**Product**
A pneumatic two-jaw parallel gripper for a robot that loads lathes and machining centres.

**Who needs it and why**
Cell builders who equip machine shops. They reuse their own robot plates, jaw tips and switches from cell to cell, so a new gripper must fit these. Stoppages come mostly from chips and coolant in the gripper.

**Performance**
- 15 mm travel at each jaw, both moving together
- 500 N at each jaw at 7 bar, measured midway between the jaw-tip screws, for gripping outside or inside a part
- 150 mm/s jaw speed
- 3 kg workpieces held by friction alone, oily, with the robot accelerating at 10 m/s²
- Gripping point up to 25 mm beyond the finger ends

**Size and mass**
- At most 230 mm long including fingers, 135 mm wide along the jaw travel, 95 mm high
- At most 3.2 kg without fittings and jaw tips

**Must fit**
- Flat robot plate on a broad face: three M8 screws, two of them 55 mm apart, the third on the centre line 31.5 mm nearer the fingers. The plate ends 8 mm beyond the third screw.
- Jaw tips: two M6 screws across each finger, 20 mm apart
- Air: two G1/8 ports, filtered air from the cell's valve
- 4 mm round magnetic cylinder switches

**Environment and service**
- Chips, dust and splashed coolant, every shift
- Seals, jaw guide and outer protection renewed in the shop with hand tools

**Volume and price**
- 400 a year
- Selling price at most €1,500, with tooling written off over the first two years

**Design reasoning**

**What the grip has to do**

A 3 kg part under gravity and 10 m/s² pulls with 3 × (9.8 + 10) = 59 N. Two jaws at 500 N with oily friction of 0.1 hold 2 × 500 × 0.1 = 100 N, so the asked force is enough.

The harder case is the long jaw tip. The jaw is pushed near its guide and resisted far out at the work, and that couple tries to twist it out of the guide. It sizes most of the metal.

**Turning one piston into two jaws**

One piston keeps the jaws together. A wedge is the obvious drive, but equal travel needs a 45° face. With friction of 0.1 that passes on only 0.82 of the force. A 30° wedge passes on more but needs a 26 mm stroke. That adds 11 mm to both cylinder and housing and uses nearly all of the 230 mm.

I choose two bell-crank levers with pivots 22 mm either side of the axis. Each has a fork on the rod's cross pin and a jaw pin 23.2 mm from the pivot. Swinging 18.8° each way, they turn 15 mm of piston into 15 mm of jaw. The force ratio is 0.95 at mid-stroke and 1.12 at the ends.

**Choosing the bore**

The piston closes the jaws by pulling, so the rod's area is lost.

- A 40 mm bore with a 16 mm rod pulls 0.7 × (1,257 − 201) = 739 N, or 350 N a jaw at mid-stroke: too little.
- A 50 mm bore pulls 1,234 N and gives 584 to 689 N a jaw before friction. The wedge would give 505 N, with nothing left for the seals.

Opening, the piston pushes 1,374 N and a jaw gives up to 767 N. I size the guide for that. The lever pivot then carries √(1,001² + 687²) = 1.2 kN, shared by two needle bearings on a 9 mm hardened pin.

**A guide that survives long tips**

With the gripping point 25 mm past the finger, the lever arm from the jaw pin is 113.5 mm and the couple 767 N × 0.1135 m = 87 N m.

Plain slides lose on friction. Even at the tip screws, 70 mm from the pin, a 91 mm slide with friction of 0.1 loses 0.23 of the force at the work, which leaves 584 / 1.23 = 475 N. So the jaws run on crossed rollers.

Two slides end to end in one track lose on length. In the full 135 mm width each could be about 47 mm long. Cage travel and stops take 26 mm of that, leaving three roller pitches, 19.5 mm. The couple then puts 4.5 kN on each end. The two rollers there, at 45° and denting at 3,050 N each, hold only 4.3 kN.

So the slides overlap, one above a centre rail and one below it. Each is 91 mm long and runs on two strips of eleven 4.5 mm rollers spanning 65 mm. I estimate 1.3 to 1.5 kN on the worst roller, still to be tested.

The outer rails are pushed in by three set screws each to remove play, then clamped by four M4 screws. All rails are bearing steel, hardened and ground. A spring pin through each end of a slide resets a cage that creeps.

**Jaws that meet on the middle plane**

Both fingers must lie on the middle plane, although one slide is above it and one below. Each slide therefore steps to the middle plane at its finger, in front of the centre rail.

The 13 × 19 mm finger itself bends at 767 N × 79 mm / 535 mm³ = 113 MPa, and at 112 MPa across its inner M6 hole, where the thread's notch is still to be worked out. The step is worse, at an estimated 430 MPa with the longest tips. The jaw is 16MnCr5, case-hardened on slide, lug and root, with the threaded part of the finger left tough.

**Housing and cylinder as two pieces**

One block for both would carry the head's 111 × 72 mm section over the cylinder's 58 mm. That adds (7,992 − 4,030) mm² × 58 mm of aluminium, about 0.6 kg, which breaks the mass limit if it stays and costs milling if it is cut away. The cylinder is therefore a 65 × 62 mm extrusion with the two switch grooves already in it, bolted to the head by four M5 × 60 screws.

The price aim rules out a die-cast head. A die of perhaps €40,000 spread over 800 pieces adds €50 each, and the reaming and tapping remain. The head is milled from 6061-T6. Tooling is limited to an extrusion die, a rubber mould and a small cutting die for the rubber pads.

**Stopping and sealing the piston**

The 48 mm deep bore holds 12 mm of rod cover, the 19 mm piston, 15 mm of stroke and 1 mm at each end for a rubber pad. The pads take the piston's end blow; the levers still stop the jaws.

The front port opens into a 51.5 mm mouth that the piston seal never reaches. The rear port opens behind the wear band. A magnet ring works the switches. Both G1/8 ports are on the left of the cylinder, staggered in height so that the front hose can run back past the rear fitting. The switches slide in on the right, and no cable or hose enters the housing.

**Keeping chips out**

Telescoping plates leave gaps for coolant, so a nitrile boot closes the front. Its collar grips the head and a cuff grips each finger. Twelve folds take up the travel: six between the fingers and three outside each, about 5 mm a fold. The collar starts 9.5 mm beyond the third mounting screw, just clear of the robot plate. Stainless covers of 0.6 mm close the sides.

**Building and servicing it**

1. Bush, cover, rod and piston are built up as one cartridge. It goes into the head, and the cylinder slides over it.
2. The levers enter from the front and their pivot pins drop through the head. Screw heads sunk 0.1 mm below the faces keep the pins in.
3. The centre rail is screwed in. Then, for each jaw: cage, jaw, cage, and an outer rail slid in from the side.
4. The covers and the boot go on last.

First vent the air trapped at both ports. Taking off the cylinder and then the piston screw frees every seal. Pulling off the boot and a side cover opens the guide.

**Check against the brief**

- Travel, 15 mm each: met, 2 × 23.2 × sin 18.8° = 15 mm.
- Force, 500 N: to be tested. The weakest point gives 584 N before friction, so seals, joints and boot may take 84 N.
- Speed, 150 mm/s: to be tested with the check valves and the cell's throttles.
- 3 kg payload: to be tested with the force; 500 N a jaw would hold 100 N against the 59 N needed.
- Gripping point 25 mm out: to be tested. The estimates leave a factor of about two on rollers and finger root.
- Length: met, 58 + 147 = 205 mm of 230 mm.
- Width and height: 122 × 86 mm with the jaws closed, within 135 × 95 mm. How far the squeezed folds bulge with the jaws open is to be tested. The check valves sit in the hoses and add nothing to it.
- Mass: met on an estimate of 2.8 kg against 3.2 kg.
- Robot plate, jaw tips, ports and switches: met for fit, with M8 threads 55 and 31.5 mm apart, M6 threads 20 mm apart, G1/8 ports and 4.2 mm switch grooves. The two rear M8 threads come within 1 mm of the head's rear face, so their tightening torque is to be tested.
- Chips and coolant: to be tested, with the life of the thin inner folds.
- Service with hand tools: met for seals, guide and boot. Lever bearings need a press, and the gripper must come off the robot plate.
- Price, at most €1,500 at 400 a year: not costed; parts and tooling must be priced before release. Stock material, bought roller strips and little tooling serve it; the two check valves add to it.

Two more points stay open. If one finger meets a fixed part alone, its jaw takes both levers' force. With the longest tips the root then reaches about its fatigue limit and the worst roller 2 × 1.5 = 3.0 kN, just short of denting. The jaw's step and the rollers must grow, or the buyer must agree to teach the robot to centre on the part; his answer isn't in yet. And only air holds the grip: there is no spring, so a part drops if pressure is lost. Two pilot-operated check valves are therefore to come in the box, though they, their vents and hoses aren't in the model yet: one for each port's hose and each opened by pressure in the other hose. They trap the air whether the part is gripped outside or inside. A hand vent on the gripper's side of each lets it out, with the part propped, before a hand goes between the jaws or the cylinder is unbolted. On the ports the valves would have only (135 − 65) / 2 = 35 mm to the width limit, and the front one 13 mm from its centre to the head, so they sit in the hoses, at most 300 mm from the ports. The hoses between are steel-braided against chips, but one that bursts still drops the part: a rod lock must be added, or the buyer asked whether guarding will do. How long the trapped air holds an oily 3 kg part as the seals leak is to be tested before release.

design.py (build123d, millimetres) builds the pieces and their assembly, and ends with product, the parts list, where each made piece names the folder of its shop programs. Its other words: bodies: what moves as one, the first standing still; joins: how the copies of a body hold; joints: a tree, each at 0 in the pose drawn; flexible: thin and springy; stops: copies that meet at the end of a range; loops: pins that close a linkage; couples: gears, screws, belts and cables; order: each copy with the way it comes from, and how far; show: about six seconds of the product at work; stands: false if it is held, hung or bolted down; mounted: what a wall, door or bench holds; along: threaded on before the wire is fixed; planet: wheels on a carrier; slings: cloth or cord fast to two bodies; part_of: the larger machine; yearly: how many are made in a year; spec: the ratings, loads, sizes and flows of such a product; drives: what moves each axis; tools: tool points with their payload. Part 1 of 2:

FILE: design.py
import math

from build123d import *

# X is the jaws' travel, Y the piston's axis (0 at the head's rear face, fingers at -Y), Z the thickness.

AXIS_HEIGHT = 43.1
EDGE = 0.4  # lead-in of holes, and broken edges
ROOT_R = 0.5  # inside corners of hardened pieces
DRILL_POINT = 118
COARSE = {3: 0.5, 4: 0.7, 5: 0.8, 6: 1, 8: 1.25}  # ISO 261 pitches
TAP_DRILL = {3: 2.5, 4: 3.3, 5: 4.2, 6: 5, 8: 6.8}
PRESS, REAM_STOCK = 0.02, 0.2  # off the diameter of a hole that is pressed into, and of one before it is reamed

# Motion
STROKE = 15  # of the piston and of each jaw
ARM = 22  # half the pivots' distance, and both arms of a lever square to their slides at the ends of the stroke
PIVOT_Y = -36.5
SWING = math.degrees(math.atan(STROKE / 2 / ARM))  # to each side of mid-stroke
ROD_PIN_Y = PIVOT_Y + STROKE / 2
JAW_PIN_X, JAW_PIN_Y = ARM - STROKE / 2, PIVOT_Y - ARM
OUT_ARM = math.hypot(ARM, STROKE / 2)  # from a pivot to its jaw pin

# Head
HEAD_W, HEAD_H, HEAD_CHAMFER = 111, 72, 5.5
HEAD_L = 81
REAR_WALL, ROOM_L, ROOM_H, ROOM_R = 10, 90, 30, 8.5  # the levers' pocket; its end walls tie the lips together
WAY_Y, WAY_H = -53, 37  # the pocket's higher mouth, in which the jaws' lugs run
WINDOW_Y, WINDOW_L, WINDOW_H, WINDOW_R = -30, 38, 26, 6  # under each side cover, to guide and grease the levers
SEAT_Y, CENTRE_SEAT_Y = -69, -67.5  # the outer rails' seat, and the floor of the groove that locates the centre rail
CENTRE_PLAY, PRELOAD_GAP = 0.04, 0.5  # in that groove, and behind each outer rail
PILOT_D, PILOT_DEPTH = 32, REAR_WALL + 1  # takes the rod cover's nose
MOUNT_M, MOUNT_DEPTH = 8, 14  # ISO 261 M8, for the robot's adapter plate
MOUNT_AT = [(-27.5, -5), (27.5, -5), (0, PIVOT_Y)]
PIVOT_D = 9
KEEPER_M, KEEPER_L, KEEPER_X, KEEPER_SEAT_D, KEEPER_SEAT, KEEPER_DEPTH = 4, 8, 29.7, 9.5, 3.2, 10
BEAD_Y, BEAD_L, BEAD_W, BEAD_H = -63.5, 88, 5, 1.5  # groove for the boot's bead
PRELOAD_M, PRELOAD_L, PRELOAD_X = 4, 6, (-32, 0, 32)
DOWEL_D, DOWEL_L, DOWEL_AT, DOWEL_DEPTH = 4, 10, (26.5, -17), 5.5  # clocks the cylinder
DOWEL_PILOT, DOWEL_PLAY = DOWEL_DEPTH + 0.8, 0.1

# Side covers
SHEET, SHEET_R = 0.6, 1
SHEET_H = HEAD_H - 2 * HEAD_CHAMFER
SHEET_M, SHEET_SCREW_L, SHEET_HOLE, SHEET_SCREW_Y, SHEET_SCREW_Z, SHEET_SCREW_DEPTH = 3, 6, 3.4, -4.5, 25, 7

# Cylinder
CYL_W, CYL_H, CYL_L, CYL_CHAMFER, CYL_R = 65, 62, 58, 7.5, 3
BORE, BORE_L, BORE_LEAD = 50, 48, 0.8
MOUTH_D, MOUTH_L = 51.5, 16.5  # the closing port opens into this wider part, which the piston seal passes without touching
SEAL_LEAD, MOUTH_LEAD = 15, 2  # angle of the cones that lead the O-rings in, and the length of the first
SEAL_SLOPE = math.tan(math.radians(SEAL_LEAD))
MOUTH_LEAD_D, BORE_START = MOUTH_D + 2 * MOUTH_LEAD * SEAL_SLOPE, MOUTH_L + (MOUTH_D - BORE) / 2 / SEAL_SLOPE
SWITCH_D, SWITCH_MOUTH, SWITCH_DEPTH, SWITCH_Z = 4.2, 3, 2.8, 6  # grooves for 4 mm round cylinder switches
TIE_M, TIE_L, TIE_X, TIE_Z, TIE_SEAT, TIE_DEPTH = 5, 60, 19.5, 24.5, 7, 11
TIE_AT = [(sx * TIE_X, sz * TIE_Z) for sx in (-1, 1) for sz in (-1, 1)]
M5_HOLE, M5_SEAT_D = 5.5, 9.5
PORT_D, PORT_PITCH, PORT_CORE, PORT_THREAD, PORT_DEPTH = 9.728, 0.907, 8.8, 8, 16  # ISO 228 G1/8, for studs 6 long; the tap drill runs on into its end of the bore
PORT_OPEN, PORT_CLOSE = (50, 13), (13, -14.5)  # y and z on the left side, each in a flat 15 across for its fitting's seal
LABEL_W, LABEL_L, LABEL_T, LABEL_R, LABEL_Y = 26, 19, 0.15, 1.2, 45.5

# Rod cover, along its own Z from the head's rear face
FLANGE_D, FLANGE_L = 54, 3
NOSE_L, PLUG_L, PLUG_STEP_D, PLUG_STEP_L = 8, 12, 47, 2.5  # air enters round the step
SLIP = 0.05  # off each pilot's diameter
NOSE_D, PLUG_D, COVER_D = PILOT_D - SLIP, MOUTH_D - SLIP, FLANGE_D - 0.2
BUSH_D, BUSH_L, BUSH_OVER = 22, 12, 0.04  # ISO 2795 16 x 22 x 12, sold r7 for a seat of 22 H7
ROD_CLEAR_D = 16.4
COVER_SEAL = (48, 2, 48.3, 2.65, 6.8)  # O-ring bore and cord, groove diameter, width and place
ROD_SEAL = (16, 2.5, 20.3, 3.15, 8)

# Piston, along its own Z from its front face
PAD_D, PAD_BORE, PAD_T, PAD_SEAT = 34, 22, 2, 1
PISTON_D = 49.7
PISTON_L = BORE_L - PLUG_L - STROKE - 2 * (PAD_T - PAD_SEAT)
PISTON_Y = BORE_L - (PAD_T - PAD_SEAT) - PISTON_L
GROOVE_W = 4.15
PISTON_SEAL = (44, 3, 44.8, GROOVE_W, PISTON_L / 2)
BAND_Z, BAND_ROOT, BAND_D, BAND_W = 15.3, 46.9, 49.95, 4
MAGNET_Z, MAGNET_ROOT, MAGNET_D = PISTON_L - BAND_Z, 43, 49
SPLIT = 1.5  # gap of wear band and magnet ring
ROD_SEAT, PISTON_M, PISTON_HOLE, PISTON_SEAT_D, PISTON_WEB, PISTON_SCREW_L = 5, 8, 8.4, 14, 5, 16
JOINT_SEAL, JOINT_RECESS_D, JOINT_RECESS = (9, 1.5), 12.4, 1.15

# Rod, along its own Z from the cross pin
ROD_D, ROD_PLAY = 16, 0.05  # as ground; 16 f7 over its chrome, with 0.03 to 0.05 of play in the bush
ROD_L = PISTON_Y + ROD_SEAT - ROD_PIN_Y
ROD_THREAD, ROD_LEAD = 14, 1
CLEVIS_D, CLEVIS_TIP, CLEVIS_BACK, CLEVIS_ROOT, CLEVIS_FLATS = 24, 9, 19, 15, 20
RELIEF_W, RELIEF = 1.6, 0.3  # run-out for the grinding wheel
ROD_PIN_D, ROD_PIN_HEAD_D, ROD_PIN_HEAD, ROD_PIN_L = 8, 11, 1.6, 22.6
CLIP_GROOVE_D, CLIP_GROOVE_W, CLIP_T, CLIP_Z = 6, 0.8, 0.7, CLEVIS_FLATS + 0.2  # DIN 6799 6
PIN_PLAY = 0.03

# Levers
LEVER_T, HUB_R, LAP_X, LAP_PLAY = 10, 10.5, 12, 0.2
IN_FORK_W, OUT_ARM_W, FORK_ROOT, FORK_TIP, FORK_R, CROTCH_R = 18, 14, 21, 26.5, 2, 3.5
FORK_PLAY, FORK_LEAD = 0.04, 0.6
SLOT_W = LEVER_T + 0.6  # in the clevis
JAW_PIN_D, JAW_PIN_L = 8, 20  # ISO 8734; it stands out of the lever into the slot of its jaw
NEEDLE_BEARING_BORE, NEEDLE_BEARING_OD, NEEDLE_BEARING_L = 9, 13, 10  # HK0910
NEEDLE_BEARING_NEEDLE, NEEDLE_BEARING_N, NEEDLE_BEARING_WALL = 1.5, 17, 0.5
BOSS_D, END_PLAY, BEARING_SUNK = 18, 0.1, 0.2  # the hub fills the pocket from wall to wall, with a bearing in each end
BEARING_SEAT = NEEDLE_BEARING_OD - 0.03  # R6, the fit of a drawn cup in a thin steel hub
HUB_L = ROOM_H - 2 * END_PLAY
PIVOT_L = HEAD_H - 2 * KEEPER_SEAT - 0.4  # the keeper screws seat on the head, clear of the pin's ends
PIVOT_PLAY, PIVOT_CHAMFER = 0.01, 0.3

# Crossed-roller guide. The slides overlap, one on each side of the centre rail, so that each runs on rollers 65 mm apart.
GUIDE_Y, INNER_Z, OUTER_Z, GUIDE_GAP = -75, 7.25, 18.25, 1  # the rollers' lines, and the gap between jaw and rail
ROLLER_D, ROLLER_L, ROLLER_PITCH, ROLLERS = 4.5, 4.4, 6.5, 11
CAGE_END, CAGE_W, CAGE_T, CAGE_POST, POCKET_PLAY = 4, 9, 0.7, 4, 0.05  # a bought strip: its pockets close round the rollers' rims
CAGE_L = (ROLLERS - 1) * ROLLER_PITCH + 2 * CAGE_END
ROLLER_PLAY = 0.02  # as drawn; the preload screws take it up
VEE = (ROLLER_D + ROLLER_PLAY) / math.sqrt(2)  # from the rollers' line to a groove's apex
VEE_RELIEF_W, VEE_RELIEF = 1, 0.3
VEE_LEAD, VEE_LEAD_L = 0.5, 3  # an outer rail's groove flares at both ends, to slide on over its rollers
RAIL_L, RAIL_H, RAIL_BACK = 100, HEAD_L + SEAT_Y, 29.5  # longer than the rollers can ever run
RAIL_FACE, LIP_Z = OUTER_Z + GUIDE_GAP / 2, RAIL_BACK + PRELOAD_GAP
CENTRE_L, CENTRE_H, CENTRE_FACE = 110, HEAD_L + CENTRE_SEAT_Y, INNER_Z - GUIDE_GAP / 2
RAIL_M, RAIL_HOLE, RAIL_SCREW_L, RAIL_SCREW_DEPTH = 4, 4.5, 20, 9.5
RAIL_SCREW_X, RAIL_SCREW_Z, CENTRE_SCREW_X = (-42, -14, 14, 42), 25.5, (-50.5, 50.5)
STOP_D, STOP_L, STOP_WALL, STOP_CHAMFER, STOP_SLOT = 3, 12, 0.6, 0.6, 0.36  # ISO 8752, through each end of a slide: it resets a cage that has crept
STOP_SPARE = 0.5  # between a cage and its stop at each end of the stroke
STOP_PITCH = CAGE_L + STROKE / 2 + 2 * STOP_SPARE + STOP_D

# Jaws, drawn closed; the right one runs over the centre rail
FINGER_X, FINGER_W, FINGER_H, FINGER_TIP_Y = 12.5, 13, 19, -147
TOOL_M, TOOL_Y = 6, (-138.5, -118.5)  # ISO 261 M6, for the user's jaw tips, which close the gap to the work
SLIDE_L, SLIDE_REAR_Y, SLIDE_FRONT_Y, TAIL_Y = 91, -69.5, -87.5, -84.5
SLIDE_X, SLIDE_LOW, SLIDE_HIGH = -STROKE / 2, INNER_Z + GUIDE_GAP / 2, OUTER_Z - GUIDE_GAP / 2
SLIDE_ENDS, SLIDE_Z = (SLIDE_X - SLIDE_L / 2, SLIDE_X + SLIDE_L / 2), (INNER_Z + OUTER_Z) / 2
STOP_X = (SLIDE_X - STOP_PITCH / 2, SLIDE_X + STOP_PITCH / 2)
LUG_W, LUG_Y, LUG_HIGH, LUG_R, LUG_SLOT_Y = 22, -55, 14.5, 3, -60.5  # the slotted lug for the jaw pin
FINGER_ROOT_R, STEP_R, JAW_R = 5.5, 4, 1  # beside the finger, from its top up to the slide, and in the other inside corners
HEEL_Y, STEP_Y, ROOT_Y = -82, -89, -98  # the finger's heel in front of the centre rail, the slide's end on the finger, and where its broken edges begin
HEEL_X = (FINGER_X - FINGER_ROOT_R, FINGER_X + FINGER_W + FINGER_ROOT_R)
NOTCH_Y, NOTCH_Z = -88.5, -7  # clears the other jaw's slide
CAGE_X = SLIDE_X + STROKE / 4
LIFT = 3.5  # a jaw comes in this far over its place, to pass the rollers

# Boot
BOOT_WALL, BOOT_REAR_Y, BOOT_FRONT_Y, BOOT_CHAMFER, BOOT_R, BOOT_LIP = 1.5, -46, -95, 5, 8, 3
BOOT_W, BOOT_H = 117, HEAD_H + 2 * BOOT_WALL
LIP_STRETCH_X, LIP_STRETCH_Z, CUFF_STRETCH = 0.4, 0.7, 0.35  # moulded this much a side under what they grip
RIB_L, RIB_R, RIB_H, RIB_BLEND = 93, 3.5, 2.5, 1.5
CUFF_WALL, CUFF_Y, CUFF_RIM, CUFF_RIM_L, CUFF_R, CUFF_BLEND = 1.2, -106.5, 0.6, 2.2, 1.6, 2
SEAM_W, SEAM_H = 0.5, 0.2  # round the boot's middle
FAN_Y, FOLD_ROOT, CREST_R, VALLEY_R = -69, 6, 2, 0.7  # the folds' wall is 0.8 to 0.9 between the cuffs and about 1.2 elsewhere
# x of foot, crest, valley, crest, valley, crest and foot: at the fan's point, before and after the front edge, at the cuff, at the seam
INNER_FOLDS = [
    (21.5, 23, 24, 25, 26, 27, 28.5),
    (2.5, 7.5, 10.5, 14, 17, 20, 24),
    (0.4, 3.2, 6.4, 9.6, 13, 16.5, 20.5),
    *[(0.4, 1.8, 3.6, 5.4, 7.2, 9, 10.4)] * 2,
]
OUTER_FOLDS = [
    (31, 32.5, 34, 35.5, 37, 38.5, 40.5),
    (27, 32.5, 37.5, 43.5, 49, 54.5, 57.7),
    *[(foot, 32, 38.5, 45.5, 52, 59, 58) for foot in (26, 27.8, 27.8)],
]
# Heights over the boot's face at the same five places: crests and valleys outside, and inside; near a fan's point the ribs are solid
FOLD_HEIGHTS = [(-0.2, -0.8, -3.5, -4), (5.2, 0.5, 3.3, -0.9), *[(9.5, 0.5, 8.3, -0.7)] * 3]
FOLD_STEPS = (6, 6, 6, 3)  # sections from each of these places to the next, about 3 mm apart

ON_FLOOR = (Align.CENTER, Align.CENTER, Align.MIN)
HANGING = (Align.CENTER, Align.CENTER, Align.MAX)


def pilot_depth(m, depth):
    """How deep the tap drill's full diameter goes for a thread of that depth."""
    return depth + 2 * COARSE[m]


def point_of(d):
    return d / 2 / math.tan(math.radians(DRILL_POINT / 2))


def turned(outline):
    """A solid of revolution about Z through points (diameter, z)."""
    with BuildPart(mode=Mode.PRIVATE) as piece:
        with BuildSketch(Plane.XZ) as half:
            Polygon(*[(d / 2, z) for d, z in outline], align=None)
        revolve(half.sketch, axis=Axis.Z)
    return piece.part


def tapped(m, depth):
    """A blind thread below z = 0, with its lead-in and the tap drill's end."""
    core, end = TAP_DRILL[m], pilot_depth(m, depth)
    return turned([(0, 0), (m + EDGE, 0), (m, -EDGE / 2), (m, -depth), (core, -depth), (core, -end), (0, -end - point_of(core))])


def through(d, length, lead=EDGE):
    """A hole from z = 0 down, with a lead-in at both ends."""
    return turned([(0, 0), (d + 2 * lead, 0), (d, -lead), (d, lead - length), (d + 2 * lead, -length), (0, -length)])


def recess(d, depth, lead=EDGE):
    """A flat-bottomed hole from z = 0 down, with a lead-in."""
    return turned([(0, 0), (d + 2 * lead, 0), (d, -lead), (d, -depth), (0, -depth)])


def dowel_hole(d):
    pilot = DOWEL_D - REAM_STOCK
    return turned([(0, 0), (d + 2 * EDGE, 0), (d, -EDGE), (d, -DOWEL_DEPTH), (pilot, -DOWEL_DEPTH), (pilot, -DOWEL_PILOT), (0, -DOWEL_PILOT - point_of(pilot))])


def slot_outline(mouth, floor, low, high, lead=EDGE):
    """A slot's section from its mouth to its floor, between two walls, with a lead-in; anticlockwise."""
    way = math.copysign(1, floor - mouth)
    points = [(mouth, low - lead), (mouth + way * lead, low), (floor, low), (floor, high), (mouth + way * lead, high), (mouth, high + lead)]
    return points[::int(way)]


def bore_at(tool, places, outward):
    """Cuts the tool at each place, its Z pointing out of the face."""
    with Locations(*[Plane(origin=p, z_dir=outward) for p in places]):
        add(tool, mode=Mode.SUBTRACT)


def octagon(w, h, c):
    corner = [(w / 2, h / 2 - c), (w / 2 - c, h / 2)]
    upper = corner + [(-x, z) for x, z in corner[::-1]]
    return upper + [(-x, -z) for x, z in upper]


def vee_outline(line, way):
    """A roller groove as (y, z), anticlockwise: from the rollers' line at that height, cut upward (1) or downward (-1)."""
    half = [(VEE, 0), (VEE_RELIEF_W / 2, VEE - VEE_RELIEF_W / 2), (VEE_RELIEF_W / 2, VEE + VEE_RELIEF)]
    return [(GUIDE_Y + u, line + way * v) for u, v in half + [(-u, v) for u, v in half[::-1]]][::way]


def make_head():
    with BuildPart() as head:
        with BuildSketch(Plane.XZ):
            Polygon(*octagon(HEAD_W, HEAD_H, HEAD_CHAMFER), align=None)
        extrude(amount=HEAD_L)
        with BuildSketch(Plane.YZ):  # the rails' channel between two lips, the centre rail's groove, and the windows
            Polygon(*slot_outline(-HEAD_L, SEAT_Y, -LIP_Z, LIP_Z), align=None)
            Polygon(*slot_outline(SEAT_Y, CENTRE_SEAT_Y, -CENTRE_FACE - CENTRE_PLAY / 2, CENTRE_FACE + CENTRE_PLAY / 2), align=None)
            with Locations((WINDOW_Y, 0)):
                RectangleRounded(WINDOW_L, WINDOW_H, WINDOW_R)
        extrude(amount=HEAD_W, both=True, mode=Mode.SUBTRACT)
        for floor, height in ((-REAR_WALL, ROOM_H), (WAY_Y, WAY_H)):
            with BuildSketch(Plane.XZ.offset(-floor)):
                RectangleRounded(ROOM_L, height, ROOM_R)
            extrude(amount=floor - SEAT_Y, mode=Mode.SUBTRACT)
        bore_at(recess(PILOT_D, PILOT_DEPTH, BORE_LEAD), [(0, 0, 0)], (0, 1, 0))
        bore_at(tapped(TIE_M, TIE_DEPTH), [(x, 0, z) for x, z in TIE_AT], (0, 1, 0))
        bore_at(dowel_hole(DOWEL_D - PRESS), [(DOWEL_AT[0], 0, DOWEL_AT[1])], (0, 1, 0))
        bore_at(tapped(RAIL_M, RAIL_SCREW_DEPTH), [(x, SEAT_Y, s * RAIL_SCREW_Z) for x in RAIL_SCREW_X for s in (-1, 1)], (0, -1, 0))
        bore_at(tapped(RAIL_M, RAIL_SCREW_DEPTH), [(x, CENTRE_SEAT_Y, 0) for x in CENTRE_SCREW_X], (0, -1, 0))
        top = HEAD_H / 2
        bore_at(tapped(MOUNT_M, MOUNT_DEPTH), [(x, y, top) for x, y in MOUNT_AT], (0, 0, 1))
        bore_at(through(PIVOT_D, HEAD_H), [(s * ARM, PIVOT_Y, top) for s in (-1, 1)], (0, 0, 1))
        for side in (1, -1):
            bore_at(recess(PRELOAD_M, top - RAIL_BACK, EDGE / 2), [(x, GUIDE_Y, side * top) for x in PRELOAD_X], (0, 0, side))
            bore_at(recess(KEEPER_SEAT_D, KEEPER_SEAT, EDGE / 2), [(s * KEEPER_X, PIVOT_Y, side * top) for s in (-1, 1)], (0, 0, side))
            bore_at(tapped(KEEPER_M, KEEPER_DEPTH), [(s * KEEPER_X, PIVOT_Y, side * (top - KEEPER_SEAT)) for s in (-1, 1)], (0, 0, side))
            bore_at(tapped(SHEET_M, SHEET_SCREW_DEPTH), [(side * HEAD_W / 2, SHEET_SCREW_Y, s * SHEET_SCREW_Z) for s in (-1, 1)], (side, 0, 0))
            with BuildSketch(Plane.XY.offset(side * top)):
                with Locations((0, BEAD_Y)):
                    SlotOverall(BEAD_L, BEAD_W)
            extrude(amount=-side * BEAD_H, mode=Mode.SUBTRACT)
    return head.part


def cylinder_section():
    """The extrusion, as (x, z)."""
    with BuildSketch(mode=Mode.PRIVATE) as section:
        Polygon(*octagon(CYL_W, CYL_H, CYL_CHAMFER), align=None)
        fillet(section.vertices(), CYL_R)
        with Locations(*[(CYL_W / 2 - SWITCH_DEPTH, s * SWITCH_Z) for s in (-1, 1)]):
            Circle(SWITCH_D / 2, mode=Mode.SUBTRACT)
            Rectangle(SWITCH_DEPTH, SWITCH_MOUTH, align=(Align.MIN, Align.CENTER), mode=Mode.SUBTRACT)
    return section.sketch


def make_cylinder():
    with BuildPart() as cylinder:
        extrude(Plane.XZ * cylinder_section(), amount=CYL_L, dir=(0, 1, 0))
        bore = [(0, 0), (FLANGE_D + 2 * EDGE, 0), (FLANGE_D, -EDGE), (FLANGE_D, -FLANGE_L), (MOUTH_LEAD_D, -FLANGE_L), (MOUTH_D, -FLANGE_L - MOUTH_LEAD),
                (MOUTH_D, -MOUTH_L), (BORE, -BORE_START), (BORE, -BORE_L), (0, -BORE_L)]
        bore_at(turned(bore), [(0, 0, 0)], (0, -1, 0))
        bore_at(dowel_hole(DOWEL_D + DOWEL_PLAY), [(DOWEL_AT[0], 0, DOWEL_AT[1])], (0, -1, 0))
        with Locations(*[Plane(origin=(x, CYL_L, z), z_dir=(0, 1, 0)) for x, z in TIE_AT]):
            CounterBoreHole(M5_HOLE / 2, M5_SEAT_D / 2, TIE_SEAT)
        port = [(0, 0), (PORT_D + EDGE, 0), (PORT_D, -EDGE / 2), (PORT_D, -PORT_THREAD), (PORT_CORE, -PORT_THREAD), (PORT_CORE, -PORT_DEPTH), (0, -PORT_DEPTH)]
        bore_at(turned(port), [(-CYL_W / 2, y, z) for y, z in (PORT_OPEN, PORT_CLOSE)], (-1, 0, 0))
    return cylinder.part


def groove(outer, root, width, middle):
    """Four points of a turned outline, in rising z."""
    return [(outer, middle - width / 2), (root, middle - width / 2), (root, middle + width / 2), (outer, middle + width / 2)]


def make_rod_cover():
    nose, plug, flange, seat = NOSE_D, PLUG_D, COVER_D, BUSH_D
    outside = [(nose - 2 * BORE_LEAD, -NOSE_L), (nose, BORE_LEAD - NOSE_L), (nose, 0), (flange, 0), (flange, FLANGE_L), (plug, FLANGE_L), *groove(plug, *COVER_SEAL[2:]),
               (plug, PLUG_L - PLUG_STEP_L - EDGE), (plug - 2 * EDGE, PLUG_L - PLUG_STEP_L), (PLUG_STEP_D, PLUG_L - PLUG_STEP_L), (PLUG_STEP_D, PLUG_L)]
    inside = [(seat + 2 * EDGE, -NOSE_L), (seat, EDGE - NOSE_L), (seat, BUSH_L - NOSE_L), (ROD_CLEAR_D, BUSH_L - NOSE_L), *groove(ROD_CLEAR_D, *ROD_SEAL[2:]), (ROD_CLEAR_D, PLUG_L)]
    with BuildPart() as cover:
        add(turned(outside + inside[::-1]))
    return cover.part


def make_piston():
    d, seat = PISTON_D, ROD_SEAT + PISTON_WEB
    outside = [(d - 2 * EDGE, 0), (d, EDGE), *groove(d, MAGNET_ROOT, GROOVE_W, MAGNET_Z), *groove(d, *PISTON_SEAL[2:]), *groove(d, BAND_ROOT, GROOVE_W, BAND_Z), (d, PISTON_L - EDGE), (d - 2 * EDGE, PISTON_L)]
    inside = [(PAD_D, 0), (PAD_D, PAD_SEAT), (ROD_D + 2 * EDGE, PAD_SEAT), (ROD_D, PAD_SEAT + EDGE), (ROD_D, ROD_SEAT), (JOINT_RECESS_D, ROD_SEAT), (JOINT_RECESS_D, ROD_SEAT + JOINT_RECESS),
              (PISTON_HOLE, ROD_SEAT + JOINT_RECESS), (PISTON_HOLE, seat), (PISTON_SEAT_D, seat), (PISTON_SEAT_D, PISTON_L - PAD_SEAT), (PAD_D, PISTON_L - PAD_SEAT), (PAD_D, PISTON_L)]
    with BuildPart() as piston:
        add(turned(outside + inside[::-1]))
    return piston.part


def make_rod():
    d, neck = ROD_D - ROD_PLAY, ROD_D - 2 * RELIEF
    with BuildPart() as rod:
        add(turned([(0, -CLEVIS_TIP), (CLEVIS_D - 2 * ROD_LEAD, -CLEVIS_TIP), (CLEVIS_D, ROD_LEAD - CLEVIS_TIP), (CLEVIS_D, CLEVIS_BACK - EDGE), (CLEVIS_D - 2 * EDGE, CLEVIS_BACK), (neck, CLEVIS_BACK),
                    (neck, CLEVIS_BACK + RELIEF_W), (d, CLEVIS_BACK + RELIEF_W), (d, ROD_L - ROD_LEAD), (d - 2 * EDGE, ROD_L), (0, ROD_L)]))
        bore_at(tapped(PISTON_M, ROD_THREAD), [(0, 0, ROD_L)], (0, 0, 1))
        with BuildSketch(Plane.YZ):
            Polygon(*[(y, z) for z, y in slot_outline(-CLEVIS_TIP, CLEVIS_ROOT, -SLOT_W / 2, SLOT_W / 2)[::-1]], align=None)
        extrude(amount=CLEVIS_D, both=True, mode=Mode.SUBTRACT)
        with Locations(*[(0, s * CLEVIS_FLATS, CLEVIS_TIP) for s in (-1, 1)]):
            Box(CLEVIS_D, CLEVIS_FLATS, ROD_L, align=HANGING, mode=Mode.SUBTRACT)
        bore_at(recess(ROD_PIN_D, CLEVIS_FLATS), [(0, CLEVIS_FLATS / 2, 0)], (0, 1, 0))
    return rod.part


def make_rod_pin():
    d, neck = ROD_PIN_D - PIN_PLAY, ROD_PIN_D - 2 * RELIEF
    with BuildPart() as pin:
        add(turned([(0, -ROD_PIN_HEAD), (ROD_PIN_HEAD_D, -ROD_PIN_HEAD), (ROD_PIN_HEAD_D, 0), (neck, 0), (neck, CLIP_GROOVE_W), (d, CLIP_GROOVE_W),
                    *groove(d, CLIP_GROOVE_D, CLIP_GROOVE_W, CLIP_Z + CLIP_GROOVE_W / 2), (d, ROD_PIN_L - EDGE), (d - 2 * EDGE, ROD_PIN_L), (0, ROD_PIN_L)]))
    return pin.part


def lever_outline(play=FORK_PLAY):
    """The right lever at mid-stroke: a fork toward the rod, an arm toward the jaw."""
    with BuildSketch(mode=Mode.PRIVATE) as outline:
        Circle(HUB_R)
        Rectangle(FORK_TIP, IN_FORK_W, align=(Align.MAX, Align.CENTER))
        with Locations((0, -OUT_ARM / 2)):
            SlotCenterToCenter(OUT_ARM, OUT_ARM_W, rotation=90)
        fillet(outline.vertices().filter_by(lambda v: math.hypot(v.X, v.Y) < FORK_ROOT), CROTCH_R)
        fillet(outline.vertices().group_by(Axis.X)[0], FORK_R)
        with Locations((-FORK_TIP, 0)):
            SlotCenterToCenter(2 * (FORK_TIP - FORK_ROOT), ROD_PIN_D + play, mode=Mode.SUBTRACT)
        chamfer(outline.vertices().group_by(Axis.X)[0].filter_by(lambda v: abs(v.Y) < ROD_PIN_D / 2 + FORK_PLAY), FORK_LEAD + (FORK_PLAY - play) / 2)
    return outline.sketch


def make_lever():
    with BuildPart() as lever:
        extrude(lever_outline(), amount=LEVER_T / 2, both=True)
        Cylinder(BOSS_D / 2, HUB_L)
        rims = lever.edges().filter_by(GeomType.CIRCLE).filter_by(lambda e: abs(e.radius - BOSS_D / 2) < 0.01).sort_by(Axis.Z)
        fillet(rims[1:3], ROOT_R)
        chamfer([lever.edges().sort_by(Axis.Z)[k] for k in (0, -1)], EDGE)
        with BuildSketch(Plane.XZ):  # the two input forks lap each other
            with Locations((-LAP_X, -LAP_PLAY)):
                RectangleRounded(FORK_TIP, LEVER_T, ROOT_R, align=(Align.MAX, Align.MIN))
        extrude(amount=HUB_R, both=True, mode=Mode.SUBTRACT)
        bore_at(through(BEARING_SEAT, HUB_L), [(0, 0, HUB_L / 2)], (0, 0, 1))
        bore_at(through(JAW_PIN_D - PRESS, LEVER_T), [(0, -OUT_ARM, LEVER_T / 2)], (0, 0, 1))
    return lever.part


def make_pivot_pin():
    with BuildPart() as pin:
        Cylinder((PIVOT_D - PIVOT_PLAY) / 2, PIVOT_L)
        chamfer(pin.edges().filter_by(GeomType.CIRCLE), PIVOT_CHAMFER)
    return pin.part


def jaw_outline(play=FORK_PLAY):
    """The slide with its lug, and the finger."""
    (tail, nose), inner, outer = SLIDE_ENDS, FINGER_X, FINGER_X + FINGER_W
    with BuildSketch(mode=Mode.PRIVATE) as outline:
        Polygon((tail, SLIDE_REAR_Y), (tail, TAIL_Y), (SLIDE_X, SLIDE_FRONT_Y), (inner, SLIDE_FRONT_Y), (inner, FINGER_TIP_Y),
                (outer, FINGER_TIP_Y), (outer, SLIDE_FRONT_Y), (nose, SLIDE_FRONT_Y), (nose, SLIDE_REAR_Y), align=None)
        fillet(outline.vertices().filter_by(lambda v: v.Y > ROOT_Y and HEEL_X[0] < v.X < HEEL_X[1]), FINGER_ROOT_R)
        chamfer(outline.vertices().group_by(Axis.Y)[0], EDGE)
        with Locations((JAW_PIN_X, SLIDE_REAR_Y)):
            Rectangle(LUG_W, LUG_Y - SLIDE_REAR_Y, align=(Align.CENTER, Align.MIN))
        fillet(outline.vertices().filter_by(lambda v: v.Y > GUIDE_Y and abs(v.X - JAW_PIN_X) < LUG_W), LUG_R)
        with Locations((JAW_PIN_X, LUG_Y)):
            SlotCenterToCenter(2 * (LUG_Y - LUG_SLOT_Y), JAW_PIN_D + play, rotation=90, mode=Mode.SUBTRACT)
        chamfer(outline.vertices().group_by(Axis.Y)[-1].sort_by(Axis.X)[1:3], FORK_LEAD + (FORK_PLAY - play) / 2)
    return outline.sketch


def make_jaw():
    half, far = FINGER_H / 2, 2 * SLIDE_L
    with BuildPart() as jaw:
        extrude(Plane.XY.offset(-half) * jaw_outline(), amount=half + SLIDE_HIGH, dir=(0, 0, 1))
        with BuildPart(mode=Mode.PRIVATE) as under:  # room for the centre rail: under the slide only the finger's heel stands
            with BuildSketch(Plane.XY.offset(SLIDE_LOW)) as plan:
                Rectangle(far, 2 * far)
                with Locations((HEEL_X[0], HEEL_Y)):
                    RectangleRounded(HEEL_X[1] - HEEL_X[0], SLIDE_L, JAW_R, align=(Align.MIN, Align.MAX), mode=Mode.SUBTRACT)
            extrude(plan.sketch, amount=-FINGER_H)
            fillet(under.faces().sort_by(Axis.Z)[-1].inner_wires()[0].edges(), JAW_R)
        add(under.part, mode=Mode.SUBTRACT)
        with BuildSketch(Plane.YZ):  # steps to the finger, to the lug and for the other slide, and a roller groove in each side
            for corner, r, align in (((STEP_Y, half), STEP_R, (Align.MAX, Align.MIN)), ((SLIDE_REAR_Y, LUG_HIGH), JAW_R, Align.MIN), ((NOTCH_Y, NOTCH_Z), JAW_R, (Align.MIN, Align.MAX))):
                with Locations(corner):
                    RectangleRounded(SLIDE_L, FINGER_H, r, align=align)
            Polygon(*vee_outline(INNER_Z, 1), align=None)
            Polygon(*vee_outline(OUTER_Z, -1), align=None)
        extrude(amount=SLIDE_L, both=True, mode=Mode.SUBTRACT)
        with BuildPart(mode=Mode.PRIVATE) as finger:
            with Locations((FINGER_X, FINGER_TIP_Y, 0)):
                Box(FINGER_W, SLIDE_L, FINGER_H, align=(Align.MIN, Align.MIN, Align.CENTER))
            chamfer(finger.edges(), EDGE)
            split(bisect_by=Plane.XZ.offset(-ROOT_Y))
        split(bisect_by=Plane.XZ.offset(-ROOT_Y), keep=Keep.BOTTOM)
        add(finger.part)
        bore_at(through(TOOL_M, FINGER_W, EDGE / 2), [(FINGER_X + FINGER_W, y, 0) for y in TOOL_Y], (1, 0, 0))
        with Locations(*[(x, GUIDE_Y, SLIDE_Z) for x in STOP_X]):
            Hole(STOP_D / 2)
    return jaw.part


def make_rail():
    """The upper outer rail; the lower one is the same piece turned over."""
    with BuildPart() as rail:
        with BuildSketch(Plane.YZ) as section:
            with Locations((-HEAD_L, RAIL_FACE)):
                Rectangle(RAIL_H, RAIL_BACK - RAIL_FACE, align=Align.MIN)
            chamfer(section.vertices(), EDGE)
            Polygon(*vee_outline(OUTER_Z, 1), align=None, mode=Mode.SUBTRACT)
        extrude(amount=RAIL_L / 2, both=True)
        for side in (1, -1):
            for x, depth in ((RAIL_L / 2 - 2 * VEE_LEAD_L, VEE - VEE_LEAD), (RAIL_L / 2, VEE + VEE_LEAD)):
                with BuildSketch(Plane.YZ.offset(side * x)):
                    Polygon((GUIDE_Y - depth, OUTER_Z), (GUIDE_Y + depth, OUTER_Z), (GUIDE_Y, OUTER_Z + depth), align=None)
            loft(mode=Mode.SUBTRACT)
        with Locations(*[Plane(origin=(x, -HEAD_L, RAIL_SCREW_Z), z_dir=(0, -1, 0)) for x in RAIL_SCREW_X]):
            Hole(RAIL_HOLE / 2)
    return rail.part


def make_centre_rail():
    with BuildPart() as rail:
        with BuildSketch(Plane.YZ) as section:
            with Locations((-HEAD_L, 0)):
                Rectangle(CENTRE_H, 2 * CENTRE_FACE, align=(Align.MIN, Align.CENTER))
            chamfer(section.vertices(), EDGE)
            for side in (1, -1):
                Polygon(*vee_outline(side * INNER_Z, -side), align=None, mode=Mode.SUBTRACT)
        extrude(amount=CENTRE_L / 2, both=True)
        with Locations(*[Plane(origin=(x, -HEAD_L, 0), z_dir=(0, -1, 0)) for x in CENTRE_SCREW_X]):
            Hole(RAIL_HOLE / 2)
    return rail.part


def make_side_cover():
    """In the flat: x along the head's Y, y along its Z."""
    with BuildPart() as cover:
        with BuildSketch():
            RectangleRounded(HEAD_L, SHEET_H, SHEET_R, align=(Align.MAX, Align.CENTER))
            with Locations(*[(SHEET_SCREW_Y, s * SHEET_SCREW_Z) for s in (-1, 1)]):
                Circle(SHEET_HOLE / 2, mode=Mode.SUBTRACT)
        extrude(amount=SHEET)
    return cover.part


def make_cushion_pad():
    with BuildPart() as pad:
        Cylinder(PAD_D / 2, PAD_T, align=ON_FLOOR)
        Hole(PAD_BORE / 2)
    return pad.part


def fold_plane(place, side):
    """The plane of a section through the folds: its y stands square on the boot's upper or lower face, front edge or front."""
    edge_y, edge_z, cuff_z = BOOT_FRONT_Y + BOOT_R, BOOT_H / 2 - BOOT_R, FINGER_H / 2 + CUFF_WALL
    turn = math.radians(90 * min(max(place - 1, 0), 1))
    y = FAN_Y + (edge_y - FAN_Y) * min(place, 1)
    z = edge_z + (cuff_z - edge_z) * min(max(place - 2, 0), 1) - cuff_z * max(place - 3, 0)
    out = Vector(0, -math.sin(turn), side * math.cos(turn))
    return Plane(origin=Vector(0, y, side * z) + out * BOOT_R, x_dir=(1, 0, 0), z_dir=Vector(1, 0, 0).cross(out))


def fold_row(rows, place):
    """The folds' x between two rows, on a curve without kinks."""
    k = min(int(place), len(rows) - 2)
    t, row = place - k, []
    for line in zip(*rows):
        steps = [line[1] - line[0], *(b - a for a, b in zip(line, line[1:])), 0]
        p, q = (2 * a * b / (a + b) if a * b > 0 else 0 for a, b in (steps[k:k + 2], steps[k + 1:k + 3]))
        row.append((1 + 2 * t) * (1 - t) ** 2 * line[k] + t * (1 - t) ** 2 * p + t * t * (3 - 2 * t) * line[k + 1] + t * t * (t - 1) * q)
    return row


def fold_section(row, crest, valley, inside, grow=0):
    """Three round crests and two round valleys, joined by straight flanks, between two feet. Inside, crests and valleys change radii."""
    half_pitch = min(b - a for a, b in zip(row[1:5], row[2:6]))
    radii = half_pitch * math.sin(math.atan2(crest - valley, half_pitch))  # low folds have less room for them
    big, small = min(CREST_R, 0.77 * radii), min(VALLEY_R, 0.25 * radii)
    crest_r, valley_r, grow_feet = (small, big, small - big) if inside else (big, small, grow)
    rolls = [(Vector(x, crest - crest_r), crest_r + grow) if k % 2 else (Vector(x, valley + valley_r), grow - valley_r) for k, x in enumerate(row)]
    rolls[0], rolls[-1] = ((Vector(x, -FOLD_ROOT), grow_feet) for x in (row[0], row[-1]))
    flanks = []
    for (a, ra), (b, rb) in zip(rolls, rolls[1:]):
        heading = math.atan2((b - a).Y, (b - a).X) + math.asin((rb - ra) / (b - a).length)
        left = Vector(-math.sin(heading), math.cos(heading))
        flanks.append((a + left * ra, b + left * rb))
    edges = [Edge.make_line(*flanks[0])]
    for (a, b), (c, d), (centre, r) in zip(flanks, flanks[1:], rolls[1:]):
        into, out = (b - a).normalized(), (d - c).normalized()
        reach = 4 / 3 * abs(r) * math.tan(math.acos(into.dot(out)) / 4)
        edges += [Edge.make_bezier(b, b + into * reach, c - out * reach, c), Edge.make_line(c, d)]
    return Wire([*edges, Edge.make_line(flanks[-1][1], flanks[0][0])])


def folds(inside):
    """The two fans of folds beside a finger, each from its point on top, round the front, to its point underneath."""
    places = [k + n / steps for k, steps in enumerate(FOLD_STEPS) for n in range(steps)]
    stations = [(place, 1) for place in places] + [(len(FOLD_STEPS), 1)] + [(place, -1) for place in places[::-1]]
    heights = [row[2:] if inside else row[:2] for row in FOLD_HEIGHTS]
    return [Solid.make_loft([fold_plane(place, side) * fold_section(fold_row(rows, place), *fold_row(heights, place), inside) for place, side in stations]) for rows in (INNER_FOLDS, OUTER_FOLDS)]


def boot_box(wall, rear):
    """The collar and the front between the folds, less a wall."""
    with BuildPart(mode=Mode.PRIVATE) as box:
        with BuildSketch(Plane.XZ.offset(-rear)) as section:
            Polygon(*octagon(BOOT_W - 2 * wall, BOOT_H - 2 * wall, BOOT_CHAMFER - wall * (2 - math.sqrt(2))), align=None)
        extrude(section.sketch, amount=rear - BOOT_FRONT_Y - wall)
        with BuildSketch(Plane.YZ) as side:
            with Locations((BOOT_FRONT_Y + wall, 0)):
                RectangleRounded(-BOOT_FRONT_Y, BOOT_H - 2 * wall, BOOT_R - wall, align=(Align.MIN, Align.CENTER))
        extrude(side.sketch, amount=BOOT_W, both=True, mode=Mode.INTERSECT)
    return box.part


def boot_skin():
    """The right half of the boot's outside."""
    with BuildPart(mode=Mode.PRIVATE) as skin:
        add(boot_box(0, BOOT_REAR_Y))
        with BuildSketch(Plane.XY, mode=Mode.PRIVATE) as rib:
            SlotOverall(RIB_L, 2 * RIB_R)
            split(bisect_by=Plane.XZ)
        bar = revolve(rib.sketch, Axis.X, mode=Mode.PRIVATE)
        for side in (1, -1):
            add(Location((0, BEAD_Y, side * (BOOT_H / 2 + RIB_H - RIB_R)), (-side * 90, 0, 0)) * bar)
            fillet(skin.faces().filter_by(Plane.XY).sort_by(Axis.Z)[::-side][0].inner_wires()[0].edges(), RIB_BLEND)
        for grow, y in ((CUFF_WALL + CUFF_RIM, CUFF_Y), (CUFF_WALL, CUFF_Y + CUFF_RIM_L)):
            with BuildSketch(Plane.XZ.offset(-y)):
                with Locations((FINGER_X + FINGER_W / 2, 0)):
                    RectangleRounded(FINGER_W + 2 * grow, FINGER_H + 2 * grow, CUFF_R + grow - CUFF_WALL)
        rim = loft(mode=Mode.PRIVATE)
        add(extrude(rim.faces().sort_by(Axis.Y)[-1], amount=BOOT_FRONT_Y - CUFF_Y - CUFF_RIM_L, mode=Mode.PRIVATE))
        fillet(skin.faces().filter_by(Plane.XZ).sort_by(Axis.Y)[1].inner_wires()[0].edges(), CUFF_BLEND)
        add(rim)
        with Locations((BOOT_W / 2 + SEAM_H, BOOT_REAR_Y, 0)):
            Box(BOOT_WALL, BOOT_REAR_Y - BOOT_FRONT_Y, SEAM_W, align=(Align.MAX, Align.MAX, Align.CENTER))
        split(bisect_by=Plane.YZ)
        add(folds(False))
        middle, (crest, valley, *inside) = fold_plane(len(FOLD_STEPS), 1), FOLD_HEIGHTS[-1]
        with BuildSketch(middle):  # the seam runs over the outer folds, and over the crests of the inner ones
            add(Face(fold_section(OUTER_FOLDS[-1], crest, valley, False, SEAM_H)))
            with Locations(*[(x, crest + SEAM_H - VALLEY_R) for x in INNER_FOLDS[-1][1::2]]):
                Ellipse(VALLEY_R + 2 * SEAM_H, VALLEY_R)
        extrude(amount=SEAM_W / 2, both=True)
    return skin.part


def boot_room(prints=1):
    """The right half of what the boot encloses, run out past its mouth and its cuff."""
    with BuildPart(mode=Mode.PRIVATE) as room:
        add(boot_box(BOOT_WALL, BOOT_REAR_Y - BOOT_LIP))
        with BuildSketch(Plane.XZ.offset(-BOOT_REAR_Y - prints)) as mouth:  # the lip hugs the head and its side covers
            Polygon(*octagon(HEAD_W + 2 * (SHEET - LIP_STRETCH_X), HEAD_H - 2 * LIP_STRETCH_Z, HEAD_CHAMFER), align=None)
        extrude(mouth.sketch, amount=prints + BOOT_LIP)
        with BuildSketch(Plane.XZ.offset(-CUFF_Y + prints)) as finger:
            with Locations((FINGER_X + FINGER_W / 2, 0)):
                RectangleRounded(FINGER_W - 2 * CUFF_STRETCH, FINGER_H - 2 * CUFF_STRETCH, EDGE)
        extrude(finger.sketch, amount=CUFF_Y - prints - BOOT_FRONT_Y - 2 * BOOT_WALL)
        for side in (1, -1):  # a bead under each rib sits in the head's groove
            with BuildSketch(Plane.XY.offset(side * HEAD_H / 2)) as bead:
                with Locations((0, BEAD_Y)):
                    SlotOverall(BEAD_L - EDGE, BEAD_W - EDGE)
            extrude(bead.sketch, amount=-side * (BEAD_H - EDGE), mode=Mode.SUBTRACT)
        split(bisect_by=Plane.YZ)
        add(folds(True))
    return room.part


def make_boot():
    with BuildPart() as boot:
        add(boot_skin())
        add(boot_room(), mode=Mode.SUBTRACT)
        mirror(about=Plane.YZ)
    return boot.part


# Bought parts


def roller_pockets():
    return [Location(((k - (ROLLERS - 1) / 2) * ROLLER_PITCH, 0, 0), (45 * (-1) ** k, 0, 0)) for k in range(ROLLERS)]


def make_roller_cage():
    """Square posts set each roller's tilt, and the web laps over both its rims."""
    with BuildPart() as cage:
        with BuildSketch(Plane.YZ):
            Rectangle(CAGE_W, CAGE_T)
            Rectangle(CAGE_POST, CAGE_POST, rotation=45)
        extrude(amount=CAGE_L / 2, both=True)
        with Locations(*roller_pockets()):
            Cylinder(ROLLER_D / 2 + POCKET_PLAY, ROLLER_L + 2 * POCKET_PLAY, mode=Mode.SUBTRACT)
    return cage.part


def make_stop_pin():
    """Its slot faces along the line of the load."""
    with BuildPart() as pin:
        Cylinder(STOP_D / 2, STOP_L)
        chamfer(pin.edges().filter_by(GeomType.CIRCLE), STOP_CHAMFER, STOP_WALL / 2)
        Hole(STOP_D / 2 - STOP_WALL)
        Box(STOP_D, STOP_SLOT, STOP_L, align=(Align.MIN, Align.CENTER, Align.CENTER), mode=Mode.SUBTRACT)
    return pin.part


def make_roller():
    with BuildPart() as roller:
        Cylinder(ROLLER_D / 2, ROLLER_L)
        chamfer(roller.edges().filter_by(GeomType.CIRCLE), EDGE / 2)
    return roller.part


def make_needle_bearing_cup():
    with BuildPart() as cup:
        Cylinder(NEEDLE_BEARING_OD / 2, NEEDLE_BEARING_L)
        fillet(cup.edges().filter_by(GeomType.CIRCLE), 0.8 * NEEDLE_BEARING_WALL)  # drawn and rolled over
        Cylinder(NEEDLE_BEARING_OD / 2 - NEEDLE_BEARING_WALL, NEEDLE_BEARING_L - 2 * NEEDLE_BEARING_WALL, mode=Mode.SUBTRACT)
        Cylinder(NEEDLE_BEARING_BORE / 2 + 0.2 * NEEDLE_BEARING_NEEDLE, NEEDLE_BEARING_L, mode=Mode.SUBTRACT)  # the lips keep the cage in
    return Pos(0, 0, NEEDLE_BEARING_L / 2) * cup.part


def make_needle_bearing_needles():
    middle, room = (NEEDLE_BEARING_BORE + NEEDLE_BEARING_NEEDLE) / 2, NEEDLE_BEARING_L - 2 * NEEDLE_BEARING_WALL
    with BuildPart() as needles:
        Cylinder(middle + 0.25 * NEEDLE_BEARING_NEEDLE, room - 0.2)  # the cage
        Cylinder(middle - 0.2 * NEEDLE_BEARING_NEEDLE, room, mode=Mode.SUBTRACT)
        with PolarLocations(middle, NEEDLE_BEARING_N):
            Cylinder(NEEDLE_BEARING_NEEDLE / 2 - 0.01, room - 0.4 * NEEDLE_BEARING_NEEDLE - 0.6)
    return Pos(0, 0, NEEDLE_BEARING_L / 2) * needles.part


def make_ring(bore, outer, length, lead=0.0, gap=0.0):
    with BuildPart() as ring:
        Cylinder(outer / 2, length)
        Hole(bore / 2)
        if lead:
            chamfer(ring.edges().filter_by(GeomType.CIRCLE), lead)
        if gap:
            Box(outer, gap, length, align=(Align.MIN, Align.CENTER, Align.CENTER), mode=Mode.SUBTRACT)
    return ring.part


def make_o_ring(bore, cord):
    with BuildPart() as ring:
        Torus((bore + cord) / 2, cord / 2)
    return ring.part


def make_dowel(d, length):
    with BuildPart() as pin:
        Cylinder(d / 2, length, align=ON_FLOOR)
        chamfer(pin.edges().filter_by(GeomType.CIRCLE), d / 10)
    return pin.part


def shank(m, length):
    lead = min(0.12 * m, 0.6)
    return [(m, 0), (m, lead - length), (m - 2 * lead, -length), (0, -length)]


def make_cap_screw(m, length):
    head, key = {4: (7, 3), 5: (8.5, 4), 8: (13, 6)}[m]
    with BuildPart() as screw:
        add(turned([(0, m), (head - 0.2 * m, m), (head, 0.9 * m), (head, 0), *shank(m, length)]))
        with BuildSketch(Plane.XY.offset(m)):
            RegularPolygon(key / 2, 6, major_radius=False)
        extrude(amount=-0.55 * m, mode=Mode.SUBTRACT)
    return screw.part


def make_pan_screw(m, length):
    head, high = {3: (5.6, 2.4), 4: (8, 3.1)}[m]
    with BuildPart() as screw:
        with BuildSketch(Plane.XZ):
            with BuildLine():
                Polyline((head / 2, 0.45 * high), (head / 2, 0), *[(d / 2, z) for d, z in shank(m, length)], (0, high))
                TangentArc((0, high), (head / 2, 0.45 * high), tangent=(1, 0))
            make_face()
        revolve(axis=Axis.Z)
        for plane in (Plane.XZ, Plane.YZ):  # the cross recess
            with BuildSketch(plane):
                Polygon((-0.55 * m, high), (-0.15 * m, 0.3 * high), (0.15 * m, 0.3 * high), (0.55 * m, high), align=None)
            extrude(amount=0.11 * m, both=True, mode=Mode.SUBTRACT)
    return screw.part


def make_set_screw():
    with BuildPart() as screw:
        add(turned([(0, 0), *shank(PRELOAD_M, PRELOAD_L)]))
        with BuildSketch():
            RegularPolygon(PRELOAD_M / 4, 6, major_radius=False)
        extrude(amount=-0.75 * PRELOAD_M, mode=Mode.SUBTRACT)
    return screw.part


def make_e_clip():  # without the reliefs between its three lugs
    with BuildPart() as clip:
        with BuildSketch():
            Circle(CLIP_GROOVE_D)
            Circle(CLIP_GROOVE_D / 2, mode=Mode.SUBTRACT)
            Rectangle(CLIP_GROOVE_D, 0.88 * CLIP_GROOVE_D, align=(Align.MIN, Align.CENTER), mode=Mode.SUBTRACT)
        extrude(amount=CLIP_T)
    return clip.part


def make_label():
    with BuildPart() as label:
        with BuildSketch():
            RectangleRounded(LABEL_W, LABEL_L, LABEL_R)
        extrude(amount=LABEL_T)
    return label.part


def at(x, y, z):
    """A point of the gripper, over the floor."""
    return [x, y, z + AXIS_HEIGHT]


def place(x=0, y=0, z=0, turn=(0, 0, 0)):
    return Location(at(x, y, z), turn)


def on_axis(y, x=0, z=0):
    """A round piece with its Z pointing rearward."""
    return place(x, y, z, (-90, 0, 0))

RIGHT, LEFT = place(), place(turn=(0, 180, 0))  # the left half is the right one, turned about the piston's axis
HALVES = (RIGHT, LEFT)
LEVER_AT = Location((ARM, PIVOT_Y, 0), (0, 0, -SWING))
BEARINGS_AT = [half * LEVER_AT * Pos(Z=s * (HUB_L / 2 - BEARING_SUNK - NEEDLE_BEARING_L / 2) - NEEDLE_BEARING_L / 2) for half in HALVES for s in (1, -1)]
CAGES_AT = [half * Location((CAGE_X, GUIDE_Y, z), (0, turn, 0)) for half in HALVES for z, turn in ((INNER_Z, 0), (OUTER_Z, 180))]
ROLLERS_AT = [cage * pocket for cage in CAGES_AT for pocket in roller_pockets()]

if __name__ == "__main__":
    jaw, lever, rail, stop_pin, cage, roller = make_jaw(), make_lever(), make_rail(), make_stop_pin(), make_roller_cage(), make_roller()
    pad, pivot_pin, side_cover = make_cushion_pad(), make_pivot_pin(), make_side_cover()
    cup, needles, jaw_pin, set_screw = make_needle_bearing_cup(), make_needle_bearing_needles(), make_dowel(JAW_PIN_D, JAW_PIN_L), make_set_screw()
    tie_screw, rail_screw, keeper, cover_screw = make_cap_screw(TIE_M, TIE_L), make_cap_screw(RAIL_M, RAIL_SCREW_L), make_pan_screw(KEEPER_M, KEEPER_L), make_pan_screw(SHEET_M, SHEET_SCREW_L)
    assembly = Compound(children=[
        RIGHT * make_head(),  # Head-1
        RIGHT * make_cylinder(),  # Cylinder-1
        place(0, LABEL_Y, CYL_H / 2) * make_label(),  # Label-1
        on_axis(-DOWEL_L / 2, *DOWEL_AT) * make_dowel(DOWEL_D, DOWEL_L),  # Dowel-1
        *[on_axis(CYL_L - TIE_SEAT, x, z) * tie_screw for x, z in TIE_AT],  # Cylinder screw
        on_axis(0) * make_rod_cover(),  # Rod cover-1
        on_axis(BUSH_L / 2 - NOSE_L) * make_ring(ROD_D, BUSH_D + BUSH_OVER, BUSH_L, EDGE),  # Rod bush-1
        on_axis(COVER_SEAL[4]) * make_o_ring(*COVER_SEAL[:2]),  # Cover seal-1
        on_axis(ROD_SEAL[4]) * make_o_ring(*ROD_SEAL[:2]),  # Rod seal-1
        on_axis(PISTON_Y) * make_piston(),  # Piston-1
        on_axis(PISTON_Y + PISTON_SEAL[4]) * make_o_ring(*PISTON_SEAL[:2]),  # Piston seal-1
        on_axis(PISTON_Y + BAND_Z) * make_ring(BAND_ROOT, BAND_D, BAND_W, gap=SPLIT),  # Wear band-1
        on_axis(PISTON_Y + MAGNET_Z) * make_ring(MAGNET_ROOT, MAGNET_D, BAND_W, gap=SPLIT),  # Magnet ring-1
        *[on_axis(PISTON_Y + z) * pad for z in (PAD_SEAT - PAD_T, PISTON_L - PAD_SEAT)],  # Cushion pad
        on_axis(PISTON_Y + ROD_SEAT + JOINT_RECESS / 2) * make_o_ring(*JOINT_SEAL),  # Joint seal-1
        on_axis(PISTON_Y + ROD_SEAT + PISTON_WEB) * make_cap_screw(PISTON_M, PISTON_SCREW_L),  # Piston screw-1
        on_axis(ROD_PIN_Y) * make_rod(),  # Rod-1
        place(0, ROD_PIN_Y, CLEVIS_FLATS / 2, (180, 0, 0)) * make_rod_pin(),  # Rod pin-1
        place(0, ROD_PIN_Y, CLEVIS_FLATS / 2 - CLIP_Z - (CLIP_GROOVE_W + CLIP_T) / 2, (0, 0, 90)) * make_e_clip(),  # E-clip-1
        *[half * LEVER_AT * lever for half in HALVES],  # Lever
        *[spot * cup for spot in BEARINGS_AT],  # Needle cup
        *[spot * needles for spot in BEARINGS_AT],  # Needles
        *[half * LEVER_AT * Pos(0, -OUT_ARM, -LEVER_T / 2) * jaw_pin for half in HALVES],  # Jaw pin
        *[half * LEVER_AT * pivot_pin for half in HALVES],  # Pivot pin
        *[place(x, PIVOT_Y, s * (HEAD_H / 2 - KEEPER_SEAT), (90 - 90 * s, 0, 30)) * keeper for s in (1, -1) for x in (KEEPER_X, -KEEPER_X)],  # Keeper screw
        RIGHT * make_centre_rail(),  # Centre rail-1
        *[place(x, -HEAD_L, 0, (90, 0, 0)) * rail_screw for x in CENTRE_SCREW_X],  # Centre rail screw
        *[half * rail for half in HALVES],  # Rail
        *[half * Location((x, -HEAD_L, RAIL_SCREW_Z), (90, 0, 0)) * rail_screw for half in HALVES for x in RAIL_SCREW_X],  # Rail screw
        *[half * Pos(x, GUIDE_Y, RAIL_BACK + PRELOAD_L) * set_screw for half in HALVES for x in PRELOAD_X],  # Preload screw
        *[half * jaw for half in HALVES],  # Jaw
        *[half * Location((x, GUIDE_Y, SLIDE_Z), (0, 0, turn)) * stop_pin for half in HALVES for x, turn in zip(STOP_X, (180, 0))],  # Stop pin
        *[spot * cage for spot in CAGES_AT],  # Roller cage
        *[spot * roller for spot in ROLLERS_AT],  # Roller
        *[half * Plane.YZ.offset(HEAD_W / 2).location * side_cover for half in HALVES],  # Side cover
        *[half * Location((HEAD_W / 2 + SHEET, SHEET_SCREW_Y, s * SHEET_SCREW_Z), (0, 90, 0)) * cover_screw for half in HALVES for s in (1, -1)],  # Cover screw
        RIGHT * make_boot(),  # Boot-1
    ])


def copies(name, *numbers):
    return [f"{name}-{n}" for n in numbers]


def o_ring(size):
    return {"bought": f"ORING {size[0]}x{size[1]}", "material": "rubber NBR", "finish": "black rubber"}


def rollers_in(cage):
    return range(ROLLERS * (cage - 1) + 1, ROLLERS * cage + 1)


def roller_hinge(number, cage):
    """Its axis points so that it turns forward as the jaw opens."""
    spot = Plane(ROLLERS_AT[number - 1])
    way = math.copysign(1, spot.z_dir.Y * (SLIDE_Z - abs(spot.origin.Z - AXIS_HEIGHT)))
    return {"name": f"roller {number}", "type": "hinge", "on": f"cage {cage}", "moves": f"roller {number}", "at": list(spot.origin), "axis": list(spot.z_dir * way)}


X, Y, Z = [1, 0, 0], [0, 1, 0], [0, 0, 1]
SIDES = (("right", 1, 1), ("left", -1, 2))  # name, sign of x, number of the copies
CAGES = [(k, side, s, n) for side, s, n in SIDES for k in (2 * n - 1, 2 * n)]  # the inner one first
SIN, COS = math.sin(math.radians(SWING)), math.cos(math.radians(SWING))
PRESSURE = 7  # bar
PUSH = PRESSURE / 10 * math.pi / 4 * BORE ** 2
PULL = PRESSURE / 10 * math.pi / 4 * (BORE ** 2 - ROD_D ** 2)
GRIP = 500  # N at each jaw
GRIP_Y = sum(TOOL_Y) / 2
STRIP = f"crossed-roller cage strip with {ROLLERS} captive rollers {ROLLER_D} x {ROLLER_L} at {ROLLER_PITCH} pitch"

product = {
    "name": "Pneumatic two-jaw parallel gripper, 50 mm bore, with dust boot",
    "yearly": 400,
    "pieces": {
        "Head": {"folder": "head", "material": "aluminium 6061-T6", "finish": "#c6c6c2 anodised aluminium"},
        "Cylinder": {"folder": "cylinder", "material": "aluminium 6063-T6", "finish": "#aaa69c anodised aluminium"},
        "Rod cover": {"folder": "rod_cover", "material": "aluminium 6061-T6", "finish": "aluminium"},
        "Piston": {"folder": "piston", "material": "aluminium 6061-T6", "finish": "aluminium"},
        "Rod": {"folder": "rod", "material": "steel C45", "finish": "chrome"},
        "Rod pin": {"folder": "rod_pin", "material": "bearing steel 100Cr6", "finish": "ground steel"},
        "Lever": {"folder": "lever", "material": "case-hardening steel 16MnCr5", "finish": "blackened steel"},
        "Pivot pin": {"folder": "pivot_pin", "material": "bearing steel 100Cr6", "finish": "ground steel"},
        "Jaw": {"folder": "jaw", "material": "case-hardening steel 16MnCr5", "finish": "blackened steel"},
        "Rail": {"folder": "rail", "material": "bearing steel 100Cr6", "finish": "ground steel"},
        "Centre rail": {"folder": "centre_rail", "material": "bearing steel 100Cr6", "finish": "ground steel"},
        "Side cover": {"folder": "side_cover", "material": "stainless steel 304", "finish": "stainless steel"},
        "Boot": {"folder": "boot", "material": "rubber NBR", "finish": "black rubber"},
        "Cushion pad": {"folder": "cushion_pad", "material": "rubber NBR", "finish": "black rubber"},
        "Roller cage": {"bought": STRIP, "material": "acetal (POM)", "finish": "white plastic", "grams": 0.9},
        "Roller": {"bought": STRIP, "material": "hardened bearing steel, 60 HRC", "finish": "ground steel", "grams": 0.55},
        "Stop pin": {"bought": "slotted spring pin ISO 8752 3 x 12, heavy duty, 6.32 kN", "material": "spring steel", "finish": "oiled spring steel", "grams": 0.4, "flexible": True},
        "Needle cup": {"bought": "drawn cup needle bearing HK0910, 9 x 13 x 10", "material": "case-hardened sheet steel", "finish": "bright steel", "grams": 2.2},
        "Needles": {"bought": "drawn cup needle bearing HK0910, 9 x 13 x 10", "material": "bearing steel 100Cr6 needles in a steel cage", "finish": "bright steel", "grams": 1.8},
        "Rod bush": {"bought": "sintered bronze bush 16 x 22 x 12", "material": "sintered bronze SINT-A50, oil-soaked", "finish": "bronze", "grams": 14},
        "Wear band": {"bought": "split piston guide ring 50 x 46.9 x 4, filled PTFE", "material": "PTFE", "finish": "brown plastic", "grams": 2, "flexible": True},
        "Magnet ring": {"bought": "split piston magnet ring 49 x 43 x 4, rubber-bonded ferrite", "material": "rubber-bonded ferrite", "finish": "dark grey rubber", "grams": 6},
        "Piston seal": o_ring(PISTON_SEAL),
        "Rod seal": o_ring(ROD_SEAL),
        "Cover seal": o_ring(COVER_SEAL),
        "Joint seal": o_ring(JOINT_SEAL),
        "Jaw pin": {"bought": "hardened dowel pin 8 m6 x 20, steel, ISO 8734", "material": "hardened steel, 60 HRC", "finish": "ground steel", "grams": 7.9},
        "Dowel": {"bought": "ISO2338 4x10"},
        "E-clip": {"bought": "DIN6799 6"},
        "Cylinder screw": {"bought": "ISO4762 M5x60"},
        "Piston screw": {"bought": "ISO4762 M8x16"},
        "Rail screw": {"bought": "ISO4762 M4x20"},
        "Centre rail screw": {"bought": "ISO4762 M4x20"},
        "Preload screw": {"bought": "ISO4026 M4x6"},
        "Keeper screw": {"bought": "ISO7045 M4x8", "finish": "stainless steel"},
        "Cover screw": {"bought": "ISO7045 M3x6", "finish": "stainless steel"},
        "Label": {"bought": "blank self-adhesive polyester label 26 x 19", "material": "PET", "finish": "#c3c8d2 plastic", "grams": 0.1},
    },
